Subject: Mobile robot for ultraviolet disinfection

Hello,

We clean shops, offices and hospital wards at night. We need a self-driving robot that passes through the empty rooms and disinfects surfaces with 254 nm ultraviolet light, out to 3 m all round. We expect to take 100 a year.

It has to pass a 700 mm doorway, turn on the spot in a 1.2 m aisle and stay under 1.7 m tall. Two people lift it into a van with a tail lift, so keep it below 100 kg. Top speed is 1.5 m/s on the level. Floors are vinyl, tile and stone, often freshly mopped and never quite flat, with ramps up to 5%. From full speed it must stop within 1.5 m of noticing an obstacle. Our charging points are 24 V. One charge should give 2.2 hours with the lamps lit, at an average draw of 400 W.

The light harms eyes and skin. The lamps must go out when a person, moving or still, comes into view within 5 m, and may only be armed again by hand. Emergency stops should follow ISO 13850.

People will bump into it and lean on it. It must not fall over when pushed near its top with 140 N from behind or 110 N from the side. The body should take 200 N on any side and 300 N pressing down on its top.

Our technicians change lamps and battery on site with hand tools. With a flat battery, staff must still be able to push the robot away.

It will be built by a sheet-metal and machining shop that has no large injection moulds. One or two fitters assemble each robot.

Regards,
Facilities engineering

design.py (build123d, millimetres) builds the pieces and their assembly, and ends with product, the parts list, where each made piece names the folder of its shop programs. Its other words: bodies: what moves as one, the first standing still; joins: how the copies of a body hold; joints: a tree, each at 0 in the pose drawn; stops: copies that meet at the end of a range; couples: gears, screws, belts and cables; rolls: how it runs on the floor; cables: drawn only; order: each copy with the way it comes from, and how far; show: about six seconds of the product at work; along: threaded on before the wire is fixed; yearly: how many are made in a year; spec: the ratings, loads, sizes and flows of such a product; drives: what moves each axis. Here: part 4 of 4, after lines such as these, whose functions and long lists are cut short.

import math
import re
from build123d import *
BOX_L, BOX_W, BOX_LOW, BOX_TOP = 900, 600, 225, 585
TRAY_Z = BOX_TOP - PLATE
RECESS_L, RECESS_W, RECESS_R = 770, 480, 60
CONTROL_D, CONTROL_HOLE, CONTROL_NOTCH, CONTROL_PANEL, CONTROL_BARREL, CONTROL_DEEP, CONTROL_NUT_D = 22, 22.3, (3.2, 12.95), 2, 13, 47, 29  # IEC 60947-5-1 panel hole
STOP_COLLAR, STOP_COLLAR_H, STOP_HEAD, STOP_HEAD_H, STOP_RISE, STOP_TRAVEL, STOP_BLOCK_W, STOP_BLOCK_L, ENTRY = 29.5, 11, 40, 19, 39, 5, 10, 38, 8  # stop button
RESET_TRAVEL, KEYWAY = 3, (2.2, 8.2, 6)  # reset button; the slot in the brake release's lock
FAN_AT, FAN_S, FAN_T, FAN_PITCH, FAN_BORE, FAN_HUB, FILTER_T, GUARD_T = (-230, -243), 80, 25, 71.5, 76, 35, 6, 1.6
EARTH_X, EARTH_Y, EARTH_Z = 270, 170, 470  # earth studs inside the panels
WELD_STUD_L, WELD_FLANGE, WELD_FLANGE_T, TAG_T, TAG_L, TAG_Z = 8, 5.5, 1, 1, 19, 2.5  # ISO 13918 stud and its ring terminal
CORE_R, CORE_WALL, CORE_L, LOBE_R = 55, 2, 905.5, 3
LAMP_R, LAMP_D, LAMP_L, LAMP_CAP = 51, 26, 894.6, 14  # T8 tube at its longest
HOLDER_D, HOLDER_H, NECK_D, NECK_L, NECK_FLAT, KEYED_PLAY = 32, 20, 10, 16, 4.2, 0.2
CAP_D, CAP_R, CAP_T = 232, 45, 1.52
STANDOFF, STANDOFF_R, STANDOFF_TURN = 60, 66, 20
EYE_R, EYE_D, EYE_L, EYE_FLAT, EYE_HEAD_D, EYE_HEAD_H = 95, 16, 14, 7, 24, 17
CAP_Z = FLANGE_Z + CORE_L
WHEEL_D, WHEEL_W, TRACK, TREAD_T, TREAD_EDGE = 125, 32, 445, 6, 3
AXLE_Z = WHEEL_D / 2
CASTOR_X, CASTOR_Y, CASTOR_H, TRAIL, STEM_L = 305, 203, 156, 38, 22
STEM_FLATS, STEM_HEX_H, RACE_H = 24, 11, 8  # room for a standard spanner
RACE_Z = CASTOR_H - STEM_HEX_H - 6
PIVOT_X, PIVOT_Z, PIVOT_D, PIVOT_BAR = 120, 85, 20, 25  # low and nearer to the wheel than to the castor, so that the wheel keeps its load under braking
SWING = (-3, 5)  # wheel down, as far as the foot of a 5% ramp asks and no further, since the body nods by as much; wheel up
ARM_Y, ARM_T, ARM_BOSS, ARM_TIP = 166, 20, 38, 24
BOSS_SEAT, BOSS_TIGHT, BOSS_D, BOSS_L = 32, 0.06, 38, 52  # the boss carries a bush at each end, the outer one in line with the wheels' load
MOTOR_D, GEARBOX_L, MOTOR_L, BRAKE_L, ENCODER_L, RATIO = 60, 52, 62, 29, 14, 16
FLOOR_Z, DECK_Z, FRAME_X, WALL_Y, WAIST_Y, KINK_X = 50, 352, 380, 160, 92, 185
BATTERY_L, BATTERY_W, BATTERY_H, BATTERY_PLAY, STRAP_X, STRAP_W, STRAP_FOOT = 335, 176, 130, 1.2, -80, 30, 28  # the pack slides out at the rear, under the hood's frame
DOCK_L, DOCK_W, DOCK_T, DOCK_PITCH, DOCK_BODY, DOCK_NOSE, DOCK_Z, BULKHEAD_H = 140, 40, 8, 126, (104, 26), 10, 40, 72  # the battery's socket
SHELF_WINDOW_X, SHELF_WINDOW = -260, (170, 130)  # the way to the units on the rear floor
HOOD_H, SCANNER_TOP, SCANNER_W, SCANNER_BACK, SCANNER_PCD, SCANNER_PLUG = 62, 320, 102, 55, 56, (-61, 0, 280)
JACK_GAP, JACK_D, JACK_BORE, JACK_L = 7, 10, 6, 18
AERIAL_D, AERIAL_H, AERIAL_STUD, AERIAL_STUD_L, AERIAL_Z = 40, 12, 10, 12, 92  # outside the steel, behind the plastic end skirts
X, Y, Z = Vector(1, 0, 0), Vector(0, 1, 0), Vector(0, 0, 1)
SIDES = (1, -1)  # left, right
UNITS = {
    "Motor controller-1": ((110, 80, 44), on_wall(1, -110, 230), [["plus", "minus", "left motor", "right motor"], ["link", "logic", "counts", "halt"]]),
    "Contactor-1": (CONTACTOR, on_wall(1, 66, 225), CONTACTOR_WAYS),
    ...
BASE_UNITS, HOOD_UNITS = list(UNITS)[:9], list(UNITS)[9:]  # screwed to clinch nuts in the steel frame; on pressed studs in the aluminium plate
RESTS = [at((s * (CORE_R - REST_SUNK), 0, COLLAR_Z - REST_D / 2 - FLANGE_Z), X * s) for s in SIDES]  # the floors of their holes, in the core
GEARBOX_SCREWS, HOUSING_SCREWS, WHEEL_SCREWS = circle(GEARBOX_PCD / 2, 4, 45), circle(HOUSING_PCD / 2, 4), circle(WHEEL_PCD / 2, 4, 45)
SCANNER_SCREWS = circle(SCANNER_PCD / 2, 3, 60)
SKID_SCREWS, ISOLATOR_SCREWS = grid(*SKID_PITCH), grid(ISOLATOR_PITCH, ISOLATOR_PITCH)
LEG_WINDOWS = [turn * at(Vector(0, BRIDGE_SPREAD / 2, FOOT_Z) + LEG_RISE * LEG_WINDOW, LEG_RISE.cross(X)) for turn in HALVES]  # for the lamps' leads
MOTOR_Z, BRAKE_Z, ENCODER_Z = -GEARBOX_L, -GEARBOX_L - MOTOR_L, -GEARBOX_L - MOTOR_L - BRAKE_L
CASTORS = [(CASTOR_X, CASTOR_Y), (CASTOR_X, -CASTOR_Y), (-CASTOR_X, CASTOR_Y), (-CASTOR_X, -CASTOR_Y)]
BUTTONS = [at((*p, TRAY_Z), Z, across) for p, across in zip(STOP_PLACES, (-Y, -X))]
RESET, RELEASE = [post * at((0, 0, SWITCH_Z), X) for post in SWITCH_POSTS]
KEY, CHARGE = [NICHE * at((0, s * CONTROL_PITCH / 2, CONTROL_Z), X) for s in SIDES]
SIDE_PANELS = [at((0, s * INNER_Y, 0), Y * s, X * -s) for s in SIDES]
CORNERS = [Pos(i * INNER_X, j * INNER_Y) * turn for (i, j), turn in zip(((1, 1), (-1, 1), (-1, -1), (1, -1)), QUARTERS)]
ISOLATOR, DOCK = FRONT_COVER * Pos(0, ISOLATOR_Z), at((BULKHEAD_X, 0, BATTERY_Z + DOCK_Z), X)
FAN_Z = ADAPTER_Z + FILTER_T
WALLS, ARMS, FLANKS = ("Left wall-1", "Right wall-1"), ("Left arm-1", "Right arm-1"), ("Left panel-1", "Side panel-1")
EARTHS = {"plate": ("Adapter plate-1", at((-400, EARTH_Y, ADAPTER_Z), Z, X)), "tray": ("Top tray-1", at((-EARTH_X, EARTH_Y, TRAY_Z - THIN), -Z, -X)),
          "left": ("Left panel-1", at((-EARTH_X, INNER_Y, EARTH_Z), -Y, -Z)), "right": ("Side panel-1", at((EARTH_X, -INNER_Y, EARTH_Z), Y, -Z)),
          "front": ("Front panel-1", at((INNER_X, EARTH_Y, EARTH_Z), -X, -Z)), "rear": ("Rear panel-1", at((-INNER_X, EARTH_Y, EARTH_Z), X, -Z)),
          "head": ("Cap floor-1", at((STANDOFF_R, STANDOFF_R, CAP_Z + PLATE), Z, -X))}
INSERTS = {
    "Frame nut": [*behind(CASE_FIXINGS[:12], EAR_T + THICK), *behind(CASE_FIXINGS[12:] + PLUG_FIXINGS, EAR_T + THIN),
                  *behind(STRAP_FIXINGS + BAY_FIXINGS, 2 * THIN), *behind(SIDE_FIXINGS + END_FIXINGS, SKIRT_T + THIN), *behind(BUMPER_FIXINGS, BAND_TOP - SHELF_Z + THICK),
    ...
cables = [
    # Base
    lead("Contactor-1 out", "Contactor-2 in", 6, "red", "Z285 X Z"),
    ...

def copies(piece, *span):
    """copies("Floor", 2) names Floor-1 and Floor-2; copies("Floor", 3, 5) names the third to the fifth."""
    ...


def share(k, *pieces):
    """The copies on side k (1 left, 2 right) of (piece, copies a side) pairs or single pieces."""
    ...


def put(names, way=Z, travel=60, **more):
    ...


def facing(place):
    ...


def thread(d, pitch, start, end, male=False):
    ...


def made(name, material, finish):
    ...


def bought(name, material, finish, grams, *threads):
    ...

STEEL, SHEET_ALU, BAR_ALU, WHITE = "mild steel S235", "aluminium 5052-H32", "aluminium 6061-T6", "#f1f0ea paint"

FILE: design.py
MADE = [
    (STEEL, "dark grey paint", ["Left wall", "Right wall", "Floor", "Weight plate", "Motor arch", "Battery shelf", "Clip rail", "Castor beam", "Stop bar", "Pivot shaft", "Side shelf", "End shelf", "Scanner support", "Corner support", "Deck post"]),
    (STEEL, "zinc steel", ["Deck", "Battery strap", "Motor guard", "Wheel ring"]),
    (SHEET_ALU, "dark grey paint", ["Bay cover", "Front cover", "Battery door"]),
    (BAR_ALU, "aluminium", ["Left arm", "Right arm", "Castor block", "Bearing housing", "Wheel hub", "Mast flange"]),
    ("free-cutting steel 11SMnPb30", "blackened steel", ["Pivot boss", "Inner spacer", "Outer spacer"]),
    ("steel C45", "blackened steel", ["Axle"]),
    ("TPU", "black plastic", ["Tread"]),
    ("ABS", "#f1f0ea plastic", ["Side skirt", "Front skirt", "Rear skirt"]),
    ("ASA", "black plastic", ["Bumper"]),
    (SHEET_ALU, "aluminium", ["Adapter plate", "Corner post", "Mast bridge", "Control niche", "Switch post"]),
    (SHEET_ALU, WHITE, ["Side panel", "Left panel", "Front panel", "Rear panel", "Top tray", "Top rim", "Ring floor", "Cap floor", "Cap"]),
    (BAR_ALU, WHITE, ["Mast ring"]),
    ("aluminium 6063-T6", "aluminium", ["Core"]),
    ("foam", "white rubber", ["Ring seal"]),  # soft closed-cell silicone sponge, ASTM D1056 2D1, which bears UV-C and the tubes' heat
    ("FR4", "green plastic", ["Power board", "Lamp board"]),
]
# Screws and castor stems that have no lock nut come with a dry locking patch on the thread, which no join names
STANDARD = {
    "Deck screw": "ISO4762 M10x20", "Aerial nut": "ISO4035 M10x1", "Mast dowel": "ISO2338 6x16", "Collar pin": "ISO2338 4x18", "Gearbox screw": "ISO4762 M5x20", "Housing screw": "ISO4762 M5x16",
    "Bearing outer ring": "BEARING 6005", "Bearing inner ring": "BEARING 6005", "Wheel screw": "ISO7380 M5x14", "Block screw": "ISO4762 M6x30",
    "Frame nut": "CLINCH M4", "Camera nut": "CLINCH M3", "Clip stud": "STUD M4x12", "Clip nut": "ISO10511 M4",
    "Strap screw": "ISO7380 M4x8", "Unit screw": "ISO4762 M4x8", "Board standoff": "STANDOFF M3x10", "Board screw": "ISO4762 M3x8", "Scanner screw": "ISO4762 M5x25",
    "Jack nut": "ISO4035 M10x1", "Guard nut": "CLINCH M6", "Guard screw": "ISO7380 M6x10", "Socket screw": "ISO4762 M4x8", "Cover screw": "ISO7380 M4x8", "Isolator screw": "ISO7380 M4x8", "Bay screw": "ISO7380 M4x8",
    "Camera screw": "ISO4762 M3x8", "Side skirt screw": "ISO7380 M4x8", "End skirt screw": "ISO7380 M4x8", "Bumper screw": "ISO7380 M4x12", "Plug screw": "ISO4762 M4x8",
    "Deck washer": "ISO7089 M10", "Deck bolt": "ISO4762 M10x25", "Fan screw": "ISO4762 M4x40", "Fan nut": "CLINCH M4", "Bridge nut": "CLINCH M6", "Flange washer": "ISO7089 M6",
    "Flange screw": "ISO4762 M6x20", "Core screw": "ISO4762 M6x25", "Holder nut": "ISO4035 M10x1", "Ring screw": "ISO7380 M4x14", "Ring set screw": "ISO4026 M6x12",
    "Cap floor screw": "ISO4762 M6x16", "Detector nut": "ISO4035 M16x1.5", "Standoff screw": "ISO7380 M4x10", "Cap screw": "ISO7380 M4x8", "Panel nut": "CLINCH M4",
    "Panel screw": "ISO7380 M4x8", "Plate stud": "STUD M4x12", "Unit nut": "ISO10511 M4", "Earth nut": "ISO10511 M4",
}
GEARMOTOR = "brushless motor 24 V 200 W 3700 rpm with planetary gearbox 16:1, spring brake 1 N m and safety encoder"
CASTOR = "swivel castor 125 x 32, stem M12 x 22 on a 24 mm hexagon, ball bearings, 100 kg"
LASER = "safety laser scanner 270 degrees, 24 V 8 W"
LAMP = "UV-C lamp T8 G13, 894.6 mm, 55 W, 9000 h"
STOP = "emergency stop button 22 mm, 40 mm head, twist release, 3 NC"
FAN = "axial fan 80 x 80 x 25, 24 V 2.4 W, 64 m3/h"
LOCK = "barrel key switch M22, off and on, 24 V 2 A, with two plug-in tags"
PUSH = "push button M22, blue, 1 NO, 24 V 2 A"
SELECTOR = "key switch M22, two positions, key free only at off, keyed alike with the main switch, 1 NO and 1 NC, 24 V 2 A"
MASTER = "battery isolator switch 100 A 48 V, off and on, for rear mounting, with booted M8 studs"
CONTROL_THREAD, NUT_THREAD = thread(CONTROL_D, 1.5, (0, 0, -0.5), (0, 0, -CONTROL_BARREL), True), thread(CONTROL_D, 1.5, (0, 0, -2), (0, 0, -8))
FLEXIBLE = {"flexible": True}
BOUGHT = {
    "Gearbox case": bought(GEARMOTOR, "steel", "aluminium", 600, *[thread(5, 0.8, (*p, 0), (*p, -10)) for p in GEARBOX_SCREWS]),
    "Gearbox output": bought(GEARMOTOR, "steel", "steel", 330),
    "Motor stator": bought(GEARMOTOR, "steel", "black paint", 700),
    "Motor rotor": bought(GEARMOTOR, "steel", "steel", 280),
    "Brake body": bought(GEARMOTOR, "steel", "zinc steel", 300),
    "Brake disc": bought(GEARMOTOR, "steel", "blackened steel", 25),
    "Encoder case": bought(GEARMOTOR, "PBT-GF30", "black plastic", 35),
    "Encoder disc": bought(GEARMOTOR, "steel", "steel", 8),
    "Key": bought("parallel key DIN6885 A 5 x 5 x 20, steel C45", "steel C45", "bright steel", 3.7),
    "Pivot bush": bought("flanged plain bush 20 x 23 x 16.5, flange 30, plastic", "filled pa6 with solid lubricant", "dark grey plastic", 3.1),
    "Stop buffer": bought("rubber buffer sleeve 13.6 x 22 x 24, NBR 80 Shore A", "rubber NBR", "black rubber", 7),
    "Spacer disc": bought("shim ring 20 x 28 x 2, steel, DIN 988", "steel", "steel", 4.7),
    "Pivot circlip": bought("shaft circlip DIN 471 20 x 1.2, groove 19 x 1.3", "spring steel", "blackened steel", 1.3),
    "Axle circlip": bought("shaft circlip DIN 471 25 x 1.2, groove 23.9 x 1.3", "spring steel", "blackened steel", 1.9),
    "Castor stem": bought(CASTOR, "steel", "zinc steel", 90, thread(12, 1.75, (0, 0, CASTOR_H), (0, 0, CASTOR_H + STEM_L), True)),
    "Castor fork": bought(CASTOR, "PA6-GF30", "#55585a plastic", 250),
    "Castor wheel": bought(CASTOR, "PA6", "#5f6264 plastic", 260),
    "Castor tyre": bought(CASTOR, "polyurethane", "#2c2d2e plastic", 130),
    "Battery": bought("lithium battery 24 V 40 Ah with protection, 80 A fuse, thermistor, CAN, switched charge port, two handles and a drawer connector", "ABS", "#24384f plastic", 7500),
    "Battery socket": bought("drawer connector, panel half with floating contacts, 2 x 80 A, 2 x 15 A and 6 signal contacts", "PBT-GF30", "black plastic", 110,
                             *[thread(4, 0.7, (s * DOCK_PITCH / 2, 0, 0), (s * DOCK_PITCH / 2, 0, -DOCK_T)) for s in SIDES]),
    "Isolator body": bought(MASTER, "PBT-GF30", "black plastic", 160, *[thread(4, 0.7, (*p, 0), (*p, -8)) for p in ISOLATOR_SCREWS]),
    "Isolator knob": bought(MASTER, "PC", "red plastic", 25),
    "Reserve battery": bought("NiMH reserve battery 24 V 1.3 Ah with charger, thermistor and 2 A fuse", "ABS", "dark grey plastic", 620),
    "Battery pad": bought("self-adhesive EPDM foam pad 40 x 40 x 6", "EPDM foam", "black rubber", 1.3),
    "Motor controller": bought("two-channel brushless motor controller 24 V, 2 x 30 A, with logic supply, precharge and halt input", "aluminium", "black paint", 420),
    "Contactor": bought("DC contactor 60 A with mirror contact, coil 24 V 3 W", "PBT-GF30", "light grey plastic", 220),
    "Fuse block": bought("fuse block with return bar, fuses 50 A, 20 A, 15 A and 10 A", "PBT-GF30", "black plastic", 200),
    "Computer": bought("fanless computer 24 V 25 W with CAN, RS-485, USB and Ethernet", "aluminium", "aluminium", 650),
    "Safety controller": bought("two-channel safety controller 24 V 4 W with speed monitor, pulsed and delayed outputs, restart interlock, reset and feedback inputs", "PC", "yellow plastic", 250),
    "Lamp relay": bought("safety relay 24 V 2 W, two input channels, two outputs, a signal contact and a feedback loop", "PC", "yellow plastic", 150),
    "Router": bought("router 2.4 and 5 GHz with two aerial sockets, 24 V 5 W", "ABS", "light grey plastic", 150),
    "Aerial": bought("puck aerial 2.4 and 5 GHz for a metal wall, 40 x 12, stud M10 x 1", "ABS", "black plastic", 25, thread(AERIAL_STUD, 1, (0, 0, -1), (0, 0, -AERIAL_STUD_L), True)),
    "Protector": bought("transient protector 24 V 15 A", "ABS", "blue plastic", 120),
    "Inverter": bought("sine inverter 24 V to 230 V 400 W with fuse, inrush limiter and 30 mA RCD", "aluminium", "#2b5c9a paint", 1400),
    "Ballast": bought("electronic ballast 230 V for two 55 W UV-C lamps", "steel", "white paint", 280),
    "Scanner housing": bought(LASER, "aluminium", "black paint", 1000, *[thread(5, 0.8, (*p, SCANNER_TOP), (*p, SCANNER_TOP - 10)) for p in SCANNER_SCREWS]),
    "Scanner window": bought(LASER, "PC", "black plastic", 200),
    "Jack screw": bought("hollow threaded nipple M10 x 1 x 18, bore 6, zinc-plated steel", "steel", "zinc steel", 6, thread(JACK_D, 1, (0, 0, 0), (0, 0, JACK_L), True)),
    "Depth camera": bought("depth camera, USB 5 V 2 W", "aluminium", "black paint", 45),
    "Light strip": bought("LED light strip in a silicone diffuser, blue, 24 V 6 W, self-adhesive", "silicone", "#7fb8f5 plastic", 55),
    "Edge grommet": bought("oblong rubber grommet 200 x 30, 2.5 mm panel", "rubber EPDM", "black rubber", 11),
    "Bridge grommet": bought("oblong rubber grommet 200 x 30, 3 mm panel", "rubber EPDM", "black rubber", 11),
    "Flange grommet": bought("split strain-relief grommet for a 20 mm hole, four 5 mm leads and one 3 mm, 9.5 mm panel", "rubber EPDM", "black rubber", 5),
    "Head grommet": bought("split strain-relief grommet for a 20 mm hole, four 5 mm leads and one 3 mm, 3 mm panel", "rubber EPDM", "black rubber", 3),
    "Bay grommet": bought("split strain-relief grommet for a 20 mm hole, one 5 mm lead, 2 mm panel", "rubber EPDM", "black rubber", 3),
    "Tube grommet": bought("silicone grommet for a 31 mm hole, 31 x 25.4, 3 mm panel", "silicone", "white rubber", 3),
    "Seal spacer": bought("spacer ring 4.3 x 8 x 2 for M4, stainless steel", "stainless steel 304", "stainless steel", 0.6),
    "Motor lead clip": bought("nylon P-clip 7 mm, 10 wide, M4, black", "PA6", "black plastic", 0.7) | FLEXIBLE,
    "Lead clip": bought("nylon P-clip 4 mm, 10 wide, M4, black", "PA6", "black plastic", 0.6) | FLEXIBLE,
    "Deck plug": bought("keyed panel plug and socket, 4 x 40 A and 30 signal contacts", "PA6-GF30", "black plastic", 170),
    "Fan frame": bought(FAN, "PBT-GF30", "black plastic", 44),
    "Fan rotor": bought(FAN, "PBT-GF30", "dark grey plastic", 30),
    "Fan filter": bought("fan filter cassette 80 x 80 with slide-out mat", "ABS", "dark grey plastic", 15),
    "Fan guard": bought("wire finger guard 80 x 80", "steel", "chrome", 14),
    "Earth bar": bought("earth bar, 8 ways for 1.5 mm2", "brass", "brass", 90),
    "Earth stud": bought("weld stud M4 x 8, ISO 13918 PT, aluminium AlMg3", SHEET_ALU, "aluminium", 0.3, thread(4, 0.7, (0, 0, 2), (0, 0, WELD_STUD_L), True)),
    "Earth tag": bought("ring terminal M4, 1.5 mm2", "copper", "tin", 1),
    "Stop button body": bought(STOP, "PA6", "yellow plastic", 14, CONTROL_THREAD),
    "Stop button head": bought(STOP, "PA6", "red plastic", 14),
    "Stop button nut": bought(STOP, "PA6", "grey plastic", 4, NUT_THREAD),
    "Stop button contacts": bought(STOP, "PA6", "grey plastic", 28),
    "Key switch body": bought(LOCK, "zinc", "chrome", 55, CONTROL_THREAD),
    "Key switch lock": bought(LOCK, "zinc", "chrome", 24),
    "Reset button body": bought(PUSH, "PA6", "black plastic", 20, CONTROL_THREAD),
    "Reset button cap": bought(PUSH, "PA6", "blue plastic", 3),
    "Release switch body": bought(SELECTOR, "zinc", "chrome", 55, CONTROL_THREAD),
    "Release switch lock": bought(SELECTOR, "zinc", "chrome", 15),
    "Charging socket": bought("keyed charging socket 22 mm, 2 poles and pilot, 24 V 20 A", "PA6", "black plastic", 30, CONTROL_THREAD),
    "Control nut": bought("fixing ring M22 x 1.5 for panel controls", "PA6", "grey plastic", 4, NUT_THREAD),
    "Lamp tube": bought(LAMP, "glass", "clear", 115),
    "Lamp cap": bought(LAMP, "aluminium", "aluminium", 6),
    "Lamp holder": bought("push-on lamp holder G13 with guide funnel, ceramic, 250 V 2 A, neck M10 x 1 with a flat", "ceramic", "white ceramic", 42, thread(NECK_D, 1, (0, 0, -1), (0, 0, -NECK_L), True)),
    "Top holder": bought("push-on lamp holder G13 with a socket for its lead, ceramic, 250 V 2 A", "ceramic", "white ceramic", 24),
    "Holder plug": bought("keyed 2-pole lamp plug 10 mm, 600 V 2 A, moulded on its lead", "PBT-GF30", "white plastic", 2),
    "Detector plug": bought("keyed 5-pole push-in sensor plug 10 mm, moulded on its lead", "PBT-GF30", "grey plastic", 2),
    "Presence detector": bought("thermal-array presence detector M16, 32 x 24 thermopiles, angled metal head, 110 degrees, 6 m, 5 V 25 mA, NC contact, signal output and socket", "aluminium", "white paint", 18,
                                thread(EYE_D, 1.5, (0, 0, 1), (0, 0, EYE_L), True)),
    "Cap standoff": bought("hexagon standoff M4 x 60, female-female, 7 across flats, brass", "brass", "brass", 20, thread(4, 0.7, (0, 0, 0), (0, 0, 10)), thread(4, 0.7, (0, 0, STANDOFF), (0, 0, STANDOFF - 10))),
}
pieces = {name: made(name, material, finish) for material, finish, names in MADE for name in names} | {name: {"bought": size} for name, size in STANDARD.items()} | BOUGHT
for screw in ("Panel screw", "Side skirt screw", "Cap screw", "Ring screw", "Standoff screw", "Ring set screw"):  # A2 where they show on white
    pieces[screw]["finish"] = "stainless steel"

GEARMOTOR_PARTS = ("Gearbox case", "Gearbox output", "Motor stator", "Motor rotor", "Brake body", "Brake disc", "Encoder case", "Encoder disc")
CASTOR_PARTS = ("Castor stem", "Castor fork", "Castor wheel", "Castor tyre")
CASTOR_NAMES = ("front left", "front right", "rear left", "rear right")
HANDS = list(zip((1, 2), SIDES, ("left", "right")))

bodies, joints, couples, drives, stops = {"frame": []}, [], [], [], []
for k, s, hand in HANDS:
    bodies[f"{hand} bogie"] = [ARMS[k - 1], *share(k, "Pivot boss", ("Pivot bush", 2), "Gearbox case", "Motor stator", "Brake body", "Encoder case", ("Gearbox screw", 4), "Bearing housing", ("Bearing outer ring", 2),
                                                    "Outer spacer", ("Housing screw", 4), "Castor block", ("Block screw", 2), "Castor stem")]
    bodies[f"{hand} wheel"] = share(k, "Gearbox output", "Key", ("Bearing inner ring", 2), "Inner spacer", "Axle", "Axle circlip", "Wheel hub", "Tread", "Wheel ring", ("Wheel screw", 4))
    bodies[f"{hand} rotor"] = share(k, "Motor rotor", "Brake disc", "Encoder disc")
    joints += [
        {"name": f"{hand} bogie", "type": "hinge", "on": "frame", "moves": f"{hand} bogie", "at": [PIVOT_X, s * (ARM_Y + BOSS_L / 2), PIVOT_Z], "axis": [0, 1, 0], "range": list(SWING),
         "holds_by": "load"},  # the floor under wheel and castor sets the bogie
        {"name": f"{hand} wheel", "type": "hinge", "on": f"{hand} bogie", "moves": f"{hand} wheel", "at": [0, s * TRACK / 2, AXLE_Z], "axis": [0, 1, 0]},
        {"name": f"{hand} rotor", "type": "hinge", "on": f"{hand} bogie", "moves": f"{hand} rotor", "at": [0, s * (ARM_Y + MOTOR_Z), AXLE_Z], "axis": [0, 1, 0]}]
    stops += [{"joint": f"{hand} bogie", "at": end, "between": [ARMS[k - 1], f"Stop buffer-{k}"]} for end in SWING]
    couples.append({"follows": f"{hand} rotor", "drive": f"{hand} wheel", "ratio": RATIO, "between": share(k, "Motor rotor", "Gearbox output"), "unit": True})
    drives.append({"joint": f"{hand} wheel", "by": share(k, "Motor stator", "Motor rotor"), "rated": 7.5, "peak": 15, "speed": 1375, "brake": True})
for k, (name, (x, y)) in enumerate(zip(CASTOR_NAMES, CASTORS), 1):
    bodies[f"{name} fork"], bodies[f"{name} castor"] = share(k, "Castor fork"), share(k, "Castor wheel", "Castor tyre")
    joints += [
        {"name": f"{name} swivel", "type": "hinge", "on": ("left bogie", "right bogie", "frame", "frame")[k - 1], "moves": f"{name} fork", "at": [x, y, RACE_Z - RACE_H / 2], "axis": [0, 0, 1]},
        {"name": f"{name} castor", "type": "hinge", "on": f"{name} fork", "moves": f"{name} castor", "at": [x - TRAIL, y, AXLE_Z], "axis": [0, 1, 0]}]
bodies["fan rotor"] = ["Fan rotor-1"]
joints.append({"name": "fan", "type": "hinge", "on": "frame", "moves": "fan rotor", "at": [*FAN_AT, FAN_Z + FAN_T / 2], "axis": [0, 0, 1]})
# A stop button latches inside and is let go by a twist; only its stroke is a joint
for name, kind, place, travel, pair in (("front stop", "slide", BUTTONS[0], STOP_TRAVEL, share(1, "Stop button head", "Stop button body")),
                                        ("left stop", "slide", BUTTONS[1], STOP_TRAVEL, share(2, "Stop button head", "Stop button body")),
                                        ("reset", "slide", RESET, RESET_TRAVEL, share(1, "Reset button cap", "Reset button body")),
                                        ("brake release", "hinge", RELEASE, 90, share(1, "Release switch lock", "Release switch body")),
                                        ("isolator", "hinge", ISOLATOR, 90, share(1, "Isolator knob", "Isolator body")),
                                        ("key", "hinge", KEY, 90, share(1, "Key switch lock", "Key switch body"))):
    bodies[name] = pair[:1]
    joints.append({"name": name, "type": kind, "on": "frame", "moves": name, "at": list(place.position), "axis": [round(-c) for c in facing(place)], "range": [0, travel], "holds_by": pair})

# Frame and hood frame are stitch welded (MIG on steel, TIG on aluminium); the earth studs are welded by capacitor discharge, which leaves no mark outside.
WELDS = [(wall, other) for wall in WALLS for other in ("Floor-1", "Floor-2", "Motor arch-1", "Battery shelf-1", "Clip rail-1", "Castor beam-1", "Stop bar-1", "Pivot shaft-1")]
WELDS += [(WALLS[k - 1], other) for k in (1, 2) for other in (*share(k, "Side shelf", "Scanner support", ("Deck post", 2)), f"Deck post-{7 - k}", f"Corner support-{3 - k}")]
WELDS += [(f"Floor-{k}", other) for k in (1, 2) for other in (f"End shelf-{k}", f"Weight plate-{k}", "Motor arch-1")]
WELDS += [("Adapter plate-1", other) for other in (*copies("Corner post", 4), "Mast bridge-1", "Control niche-1", *copies("Switch post", 2))]
joins = [[a, b, "weld"] for a, b in WELDS]
# Nuts, studs and standoffs that are called pressed clinch themselves: the sheet flows into a groove under their heads
joins += [[f"{piece}-{k}", seat, "weld" if piece == "Earth stud" else "press"] for piece, places in INSERTS.items() for k, (seat, _) in enumerate(places, 1)]
joins += [[f"Edge grommet-{k}", seat, "snap"] for k, seat in enumerate((*WALLS, "Motor arch-1"), 1)]
joins.append(["Top rim-1", "Top tray-1", "glue"])
for k in range(1, 5):  # sprung contacts grip the tube's pins and the leads' plugs
    joins += [[f"Holder plug-{k}", f"Top holder-{k}", "press"], [f"Detector plug-{k}", f"Presence detector-{k}", "press"]]
    joins += [[f"Tube grommet-{k}", "Cap floor-1", "snap"], [f"Lamp cap-{2 * k - 1}", f"Lamp holder-{k}", "press"], [f"Lamp cap-{2 * k}", f"Top holder-{k}", "press"]]
for k in (1, 2):
    joins += [[f"Flange grommet-{k}", "Mast flange-1", "snap"], [f"Head grommet-{k}", "Cap floor-1", "snap"], [f"Mast dowel-{k}", "Mast flange-1", "press"], [f"Collar pin-{k}", "Core-1", "press"]]
    joins += [[bush, f"Pivot boss-{k}", "press"] for bush in share(k, ("Pivot bush", 2))] + [[f"Stop buffer-{k}", "Stop bar-1", "press"]]
    joins += [[f"Pivot boss-{k}", ARMS[k - 1], "press"], [f"Key-{k}", f"Gearbox output-{k}", "press"], [f"Tread-{k}", f"Wheel hub-{k}", "overmould"], [f"Light strip-{k}", f"Side skirt-{k}", "glue"],
              [f"Axle circlip-{k}", f"Axle-{k}", "snap"], [f"Pivot circlip-{k}", "Pivot shaft-1", "snap"], [f"Battery pad-{k}", "Battery-1", "glue"], [f"Bridge grommet-{k}", "Mast bridge-1", "snap"],
              [f"Bay grommet-{k}", f"Side shelf-{k}", "snap"]]
    joins += [[ring, f"Axle-{k}", "press"] for ring in share(k, ("Bearing inner ring", 2))] + [[ring, f"Bearing housing-{k}", "press"] for ring in share(k, ("Bearing outer ring", 2))]


def fit_unit(unit):
    if unit == "Reserve battery-1":  # slides in under the castor beam
        return {"put": [unit], "path": [[0, 0, 20], [80, 0, 0], [0, 0, DECK_Z]]}
    return put(unit, facing(UNITS[unit][1]), 120)


def fit_units(units, fastener):
    return [step for k, unit in enumerate(units, 1) for step in (fit_unit(unit), put(share(k, (fastener, 2)), facing(UNITS[unit][1]), 80))]


def fit_control(place, parts, nut):
    return [put(parts, facing(place), 90), put(nut, -facing(place), 50)]


def dressed(seat):
    """A sheet and its inserts, which go in before it is welded to others or coated; pressed studs and standoffs come from behind."""
    return [put(seat), *[put(f"{piece}-{k}", facing(place) * (-1 if piece in ("Plate stud", "Clip stud", "Board standoff") else 1), 15)
                         for piece, places in INSERTS.items() for k, (home, place) in enumerate(places, 1) if home == seat]]


def earthed(seat):
    return [put(f"{piece}-{k}", facing(place), 15) for k, (home, place) in enumerate(EARTHS.values(), 1) if home == seat for piece in ("Earth tag", "Earth nut")]


def bring(seat, way, travel=60, then=()):
    return [{"group": seat, "steps": [*dressed(seat), *then]}, put(f"@{seat}", way, travel)]


def bogie(k, s):
    out, inner, outer = Y * s, 2 * k - 1, 2 * k
    bearing = [put(f"Bearing housing-{k}"), put(share(outer, "Bearing outer ring", "Bearing inner ring"), -out, 45), put(share(k, "Outer spacer", "Inner spacer"), -out, 35),
               put(share(inner, "Bearing outer ring", "Bearing inner ring"), -out, 20), put(f"Axle-{k}", out, 70), put(f"Axle circlip-{k}", -out, 20)]
    return [{"group": f"bearing unit {k}", "steps": bearing},
            {"group": f"gearmotor {k}", "steps": [put(share(k, *GEARMOTOR_PARTS)), put(f"Key-{k}", Z, 30)]},
            {"group": f"wheel {k}", "steps": [put(f"Wheel hub-{k}"), put(f"Tread-{k}", out, 40, in_place="poured")]},  # injected round the primed hub
            {"group": f"bogie {k}", "steps": [
                put(ARMS[k - 1]), put(f"Pivot boss-{k}", out, 30), put(f"Pivot bush-{inner}", -out, 30), put(f"Pivot bush-{outer}", out, 30),
                put(f"@gearmotor {k}", -out, 40), put(share(k, ("Gearbox screw", 4)), out, 40),
                put(f"@bearing unit {k}", out, 40), put(share(k, ("Housing screw", 4)), out, 50),
                put(f"@wheel {k}", out, 50), put(f"Wheel ring-{k}", out, 20), put(share(k, ("Wheel screw", 4)), out, 30),
                put(f"Castor block-{k}", out, 30), put(share(k, ("Block screw", 2)), -out, 40), put(share(k, *CASTOR_PARTS), -Z, 40)]},
            put(f"Stop buffer-{k}", out, 30), put(f"@bogie {k}", out, 220), put(f"Spacer disc-{k}", out, 20), put(f"Pivot circlip-{k}", out, 20)]


order = [*bring(WALLS[0], Z), put("Motor arch-1", -Y, 100), *[step for k in (1, 2) for step in bring(f"Floor-{k}", -Y, 200, [put(f"Weight plate-{k}", Z, 30)])], put(["Castor beam-1", "Stop bar-1", "Pivot shaft-1"], -Y, 200),
         *bring("Battery shelf-1", -Y, 200), *bring("Clip rail-1", -Y, 200), *bring(WALLS[1], -Y, 200)]
for k, s, _ in HANDS:
    order += [put([*share(k, ("Deck post", 2)), f"Deck post-{4 + k}"], Z, 90), *bring(f"Side shelf-{k}", Y * s), *bring(f"End shelf-{k}", X * s), *bring(f"Scanner support-{k}", Y * s), *bring(f"Corner support-{k}", Y * -s)]
order += [put("Edge grommet-1", Y, 20), put("Edge grommet-2", -Y, 20), put("Edge grommet-3", -Z, 80)]
order += [put(share(3, *CASTOR_PARTS), -Z, 40), put(share(4, *CASTOR_PARTS), -Z, 40)]
order += [step for k, s, _ in HANDS for step in (put(f"Aerial-{k}", X * s, 20), {"put": [f"Aerial nut-{k}"], "path": [[-s * (FRAME_X + SHELF_WINDOW_X), 0, 0], [0, 0, DECK_Z]]})]
order += [step for k, s, _ in HANDS for step in bogie(k, s)]
order += [put([*copies("Motor lead clip", 2), *copies("Lead clip", 2)], X, 15), put(copies("Clip nut", 4), X, 15), put(copies("Lead clip", 3, 4), -X, 15), put(copies("Clip nut", 5, 6), -X, 15)]
order += [put("Motor guard-1", -Z, 40), put(copies("Guard screw", 4), -Z, 20)]
order += [*fit_units(BASE_UNITS, "Unit screw"), put("Power board-1", -Y), put(share(1, ("Board screw", 4)), -Y, 30), put(copies("Depth camera", 2), X, 40), put(copies("Camera screw", 4), X, 40)]
order += [put("Battery socket-1", -X, 30), put(copies("Socket screw", 2), X, 20), put("Battery strap-1", Z, 170), put(copies("Strap screw", 2), Z, 170),
          *bring("Front cover-1", X, 60, [put(["Isolator body-1", "Isolator knob-1"], -X, 70), put(copies("Isolator screw", 4), X, 20)]), put(copies("Cover screw", 4), X, 20)]
order += [step for k in range(1, 7) for step in (put(f"Jack screw-{k}", Z, 30), put(f"Jack nut-{k}", Z, 20), put(f"Jack nut-{6 + k}", -Z, 15))]
for k, s, _ in HANDS:  # the scanners are levelled on a flat floor before the hood goes on
    order += [put(share(k, "Scanner housing", "Scanner window"), (X + Y).normalized() * s, 150), put(share(k, ("Scanner screw", 3)), Z, 30),
              put(f"Bay grommet-{k}", X * s, 15), put(f"Bay cover-{k}", Y * s), put(share(k, ("Bay screw", 4)), Y * s, 20),
              put(f"Side skirt-{k}", Y * s), put(share(k, ("Side skirt screw", 3)), Y * s, 20), put(f"Light strip-{k}", Z, 20),
              put(("Front skirt-1", "Rear skirt-1")[k - 1], X * s), put(share(k, ("End skirt screw", 2)), X * s, 20)]
order += [
    put(copies("Bumper", 2), Z, 60), put(copies("Bumper screw", 4), Z, 30), *bring("Deck-1", Z), put(copies("Deck screw", 2), Z, 30), put("Deck plug-1", Z, 40), put(copies("Plug screw", 2), Z, 30),
    {"group": "hood frame", "steps": [
        *dressed("Adapter plate-1"), *[step for k, place in enumerate(CORNERS, 1) for step in bring(f"Corner post-{k}", place.position.normalized())],
        *bring("Mast bridge-1", Z), put(["Control niche-1", *copies("Switch post", 2)])]},
    put("@hood frame", Z, 140), *[put(f"Bridge grommet-{k}", facing(place), 20) for k, place in enumerate(LEG_WINDOWS, 1)], put(copies("Deck washer", 4), Z, 20), put(copies("Deck bolt", 4), Z, 40),
    *fit_control(KEY, ["Key switch body-1", "Key switch lock-1"], "Control nut-1"), *fit_control(CHARGE, "Charging socket-1", "Control nut-2"),
    *fit_control(RESET, ["Reset button body-1", "Reset button cap-1"], "Control nut-3"), *fit_control(RELEASE, ["Release switch body-1", "Release switch lock-1"], "Control nut-4"),

    *fit_units(HOOD_UNITS, "Unit nut"), put("Lamp board-1"), put(share(2, ("Board screw", 4)), Z, 30), *earthed("Adapter plate-1"),
    put("Fan filter-1"), put(["Fan frame-1", "Fan rotor-1"]), put("Fan guard-1"), put(copies("Fan screw", 4)),
    {"group": "column", "steps": [put("Mast flange-1"), put(copies("Mast dowel", 2), -Z, 20), put(copies("Lamp holder", 4), Z, 30), put(copies("Holder nut", 4), -Z, 20),
                                  put("Core-1"), put(copies("Core screw", 4), -Z, 40), put(copies("Flange grommet", 2), -Z, 20)]},
    put("@column"), put(copies("Flange washer", 4), Z, 20), put(copies("Flange screw", 4), Z, 30),
    *bring("Top tray-1", Z, CORE_L, [put("Top rim-1"), put("Ring seal-1"), put(copies("Seal spacer", 4), Z, 20), put("Ring floor-1"), put("Mast ring-1"), put(copies("Ring screw", 4), -Z, 30), *earthed("Top tray-1")]),
    put("Ring set screw-1", X, 70), put("Ring set screw-2", Y, 70),
    *[step for k, (place, out) in enumerate(zip(BUTTONS, (X, Y)), 1) for step in (  # the contacts pass below the top's lips, while the panels are off
        *fit_control(place, share(k, "Stop button body", "Stop button head"), f"Stop button nut-{k}"), {"put": [f"Stop button contacts-{k}"], "path": [[0, 0, -50], list(out * 150)]})],
    *[put(f"Collar pin-{k}", facing(place), 20) for k, place in enumerate(RESTS, 1)],
    *bring("Mast ring-2", Z, CORE_L / 2 + 20, [put("Ring seal-2", -Z), put(copies("Seal spacer", 5, 8), -Z, 20), put("Ring floor-2", -Z), put(copies("Ring screw", 5, 8), -Z, 30)]), put("Ring set screw-3", X, 70), put("Ring set screw-4", Y, 70),
    *bring("Cap floor-1", Z, then=[put(copies("Tube grommet", 4), Z, 20), put(copies("Presence detector", 4), -Z, 40), put(copies("Detector nut", 4), Z, 30),
                                   *earthed("Cap floor-1"), put(copies("Cap standoff", 4), Z, 20), put(copies("Standoff screw", 4), -Z, 20)]),
    put(copies("Cap floor screw", 4), Z, 40), put(copies("Head grommet", 2), Z, 20), put(copies("Detector plug", 4), Z, 20),
    *[put(share(k, "Lamp tube", ("Lamp cap", 2)), Z, LAMP_L + 40) for k in range(1, 5)],
    put(copies("Top holder", 4), Z, 20), put(copies("Holder plug", 4), Z, 20), put("Cap-1", Z, 80), put(copies("Cap screw", 4), Z, 20)]
for k, (flank, place) in enumerate(zip(FLANKS, SIDE_PANELS), 1):
    order += [*bring(flank, facing(place), then=earthed(flank)), put(share(k, ("Panel screw", 6)), facing(place), 20)]
order += [  # the battery goes in last, and is changed the same way: rear panel and door off, four screws each
    *bring("Front panel-1", X, then=earthed("Front panel-1")), put(copies("Panel screw", 13, 16), X, 20),
    put("Battery-1", -X, BATTERY_L + 90), put(copies("Battery pad", 2), -X, 100), put("Battery door-1", -X, 100), put(copies("Cover screw", 5, 8), -X, 20),
    *bring("Rear panel-1", -X, then=earthed("Rear panel-1")), put(copies("Panel screw", 17, 20), -X, 20)]

RUN = 1200
show = [{"move": {"key": 90}, "seconds": 0.4}, {"move": {"reset": RESET_TRAVEL}, "seconds": 0.15}, {"move": {"reset": 0}, "seconds": 0.15}, {"light": True, "seconds": 0.5},
        {"move": {"roll": RUN, "fan": 1440}, "seconds": 2.2},
        {"move": {"roll": RUN - 4 * TRAIL, "fan": 1980} | {f"{name} swivel": 180 for name in CASTOR_NAMES}, "seconds": 0.8},
        {"move": {"roll": 0, "fan": 3240}, "seconds": 2}]

# A hard shove on the cap, one on a panel and one on its lower corner, and a person who leans on the top at either end. Pushed forward by more than 92 N at the cap,
# the body nods 2.3 degrees onto the bogies' buffers, its rear castors 19 mm up, and stands so up to 170 N.
LOADS = [{"on": "Cap-1", "newtons": 140, "way": [1, 0, 0], "at": [-CAP_D / 2, 0, CAP_Z + 10]}, {"on": "Cap-1", "newtons": 110, "way": [0, 1, 0], "at": [0, -CAP_D / 2, CAP_Z + 10]},
         {"on": "Side panel-1", "newtons": 200, "way": [0, 1, 0], "at": [0, -BOX_W / 2, BOX_LOW + 40]}, {"on": "Top tray-1", "newtons": 300, "way": [0, 0, -1], "at": [-EARTH_X, 0, TRAY_Z]},
         {"on": "Front panel-1", "newtons": 200, "way": [-1, 0, 0], "at": [BOX_L / 2, 20 - BOX_W / 2, BOX_LOW + 15]},
         {"on": "Top rim-1", "newtons": 300, "way": [0, 0, -1], "at": [(BOX_L + RECESS_L) / 4, 0, BOX_TOP]}]

product = {
    "name": "UV-C disinfection robot",
    "yearly": 100,
    "pieces": pieces, "bodies": bodies, "joins": joins, "joints": joints, "stops": stops, "couples": couples, "drives": drives, "cables": cables, "order": order,
    "rolls": {"along": [1, 0, 0], "wheels": [[f"{hand} wheel", f"Tread-{k}"] for k, _, hand in HANDS] + [[f"{name} castor", f"Castor tyre-{k}"] for k, name in enumerate(CASTOR_NAMES, 1)]},
    "show": show,
    # 270 W for the lamps, 90 for the electrics and 40 to drive. The volts are the battery's; the inverter makes 230 V inside the hood
    "spec": {"size": [BOX_L, BOX_W, 1500], "grams": 93000, "volts": 24, "watts": 400, "run_hours": 2.2, "loads": LOADS},
}
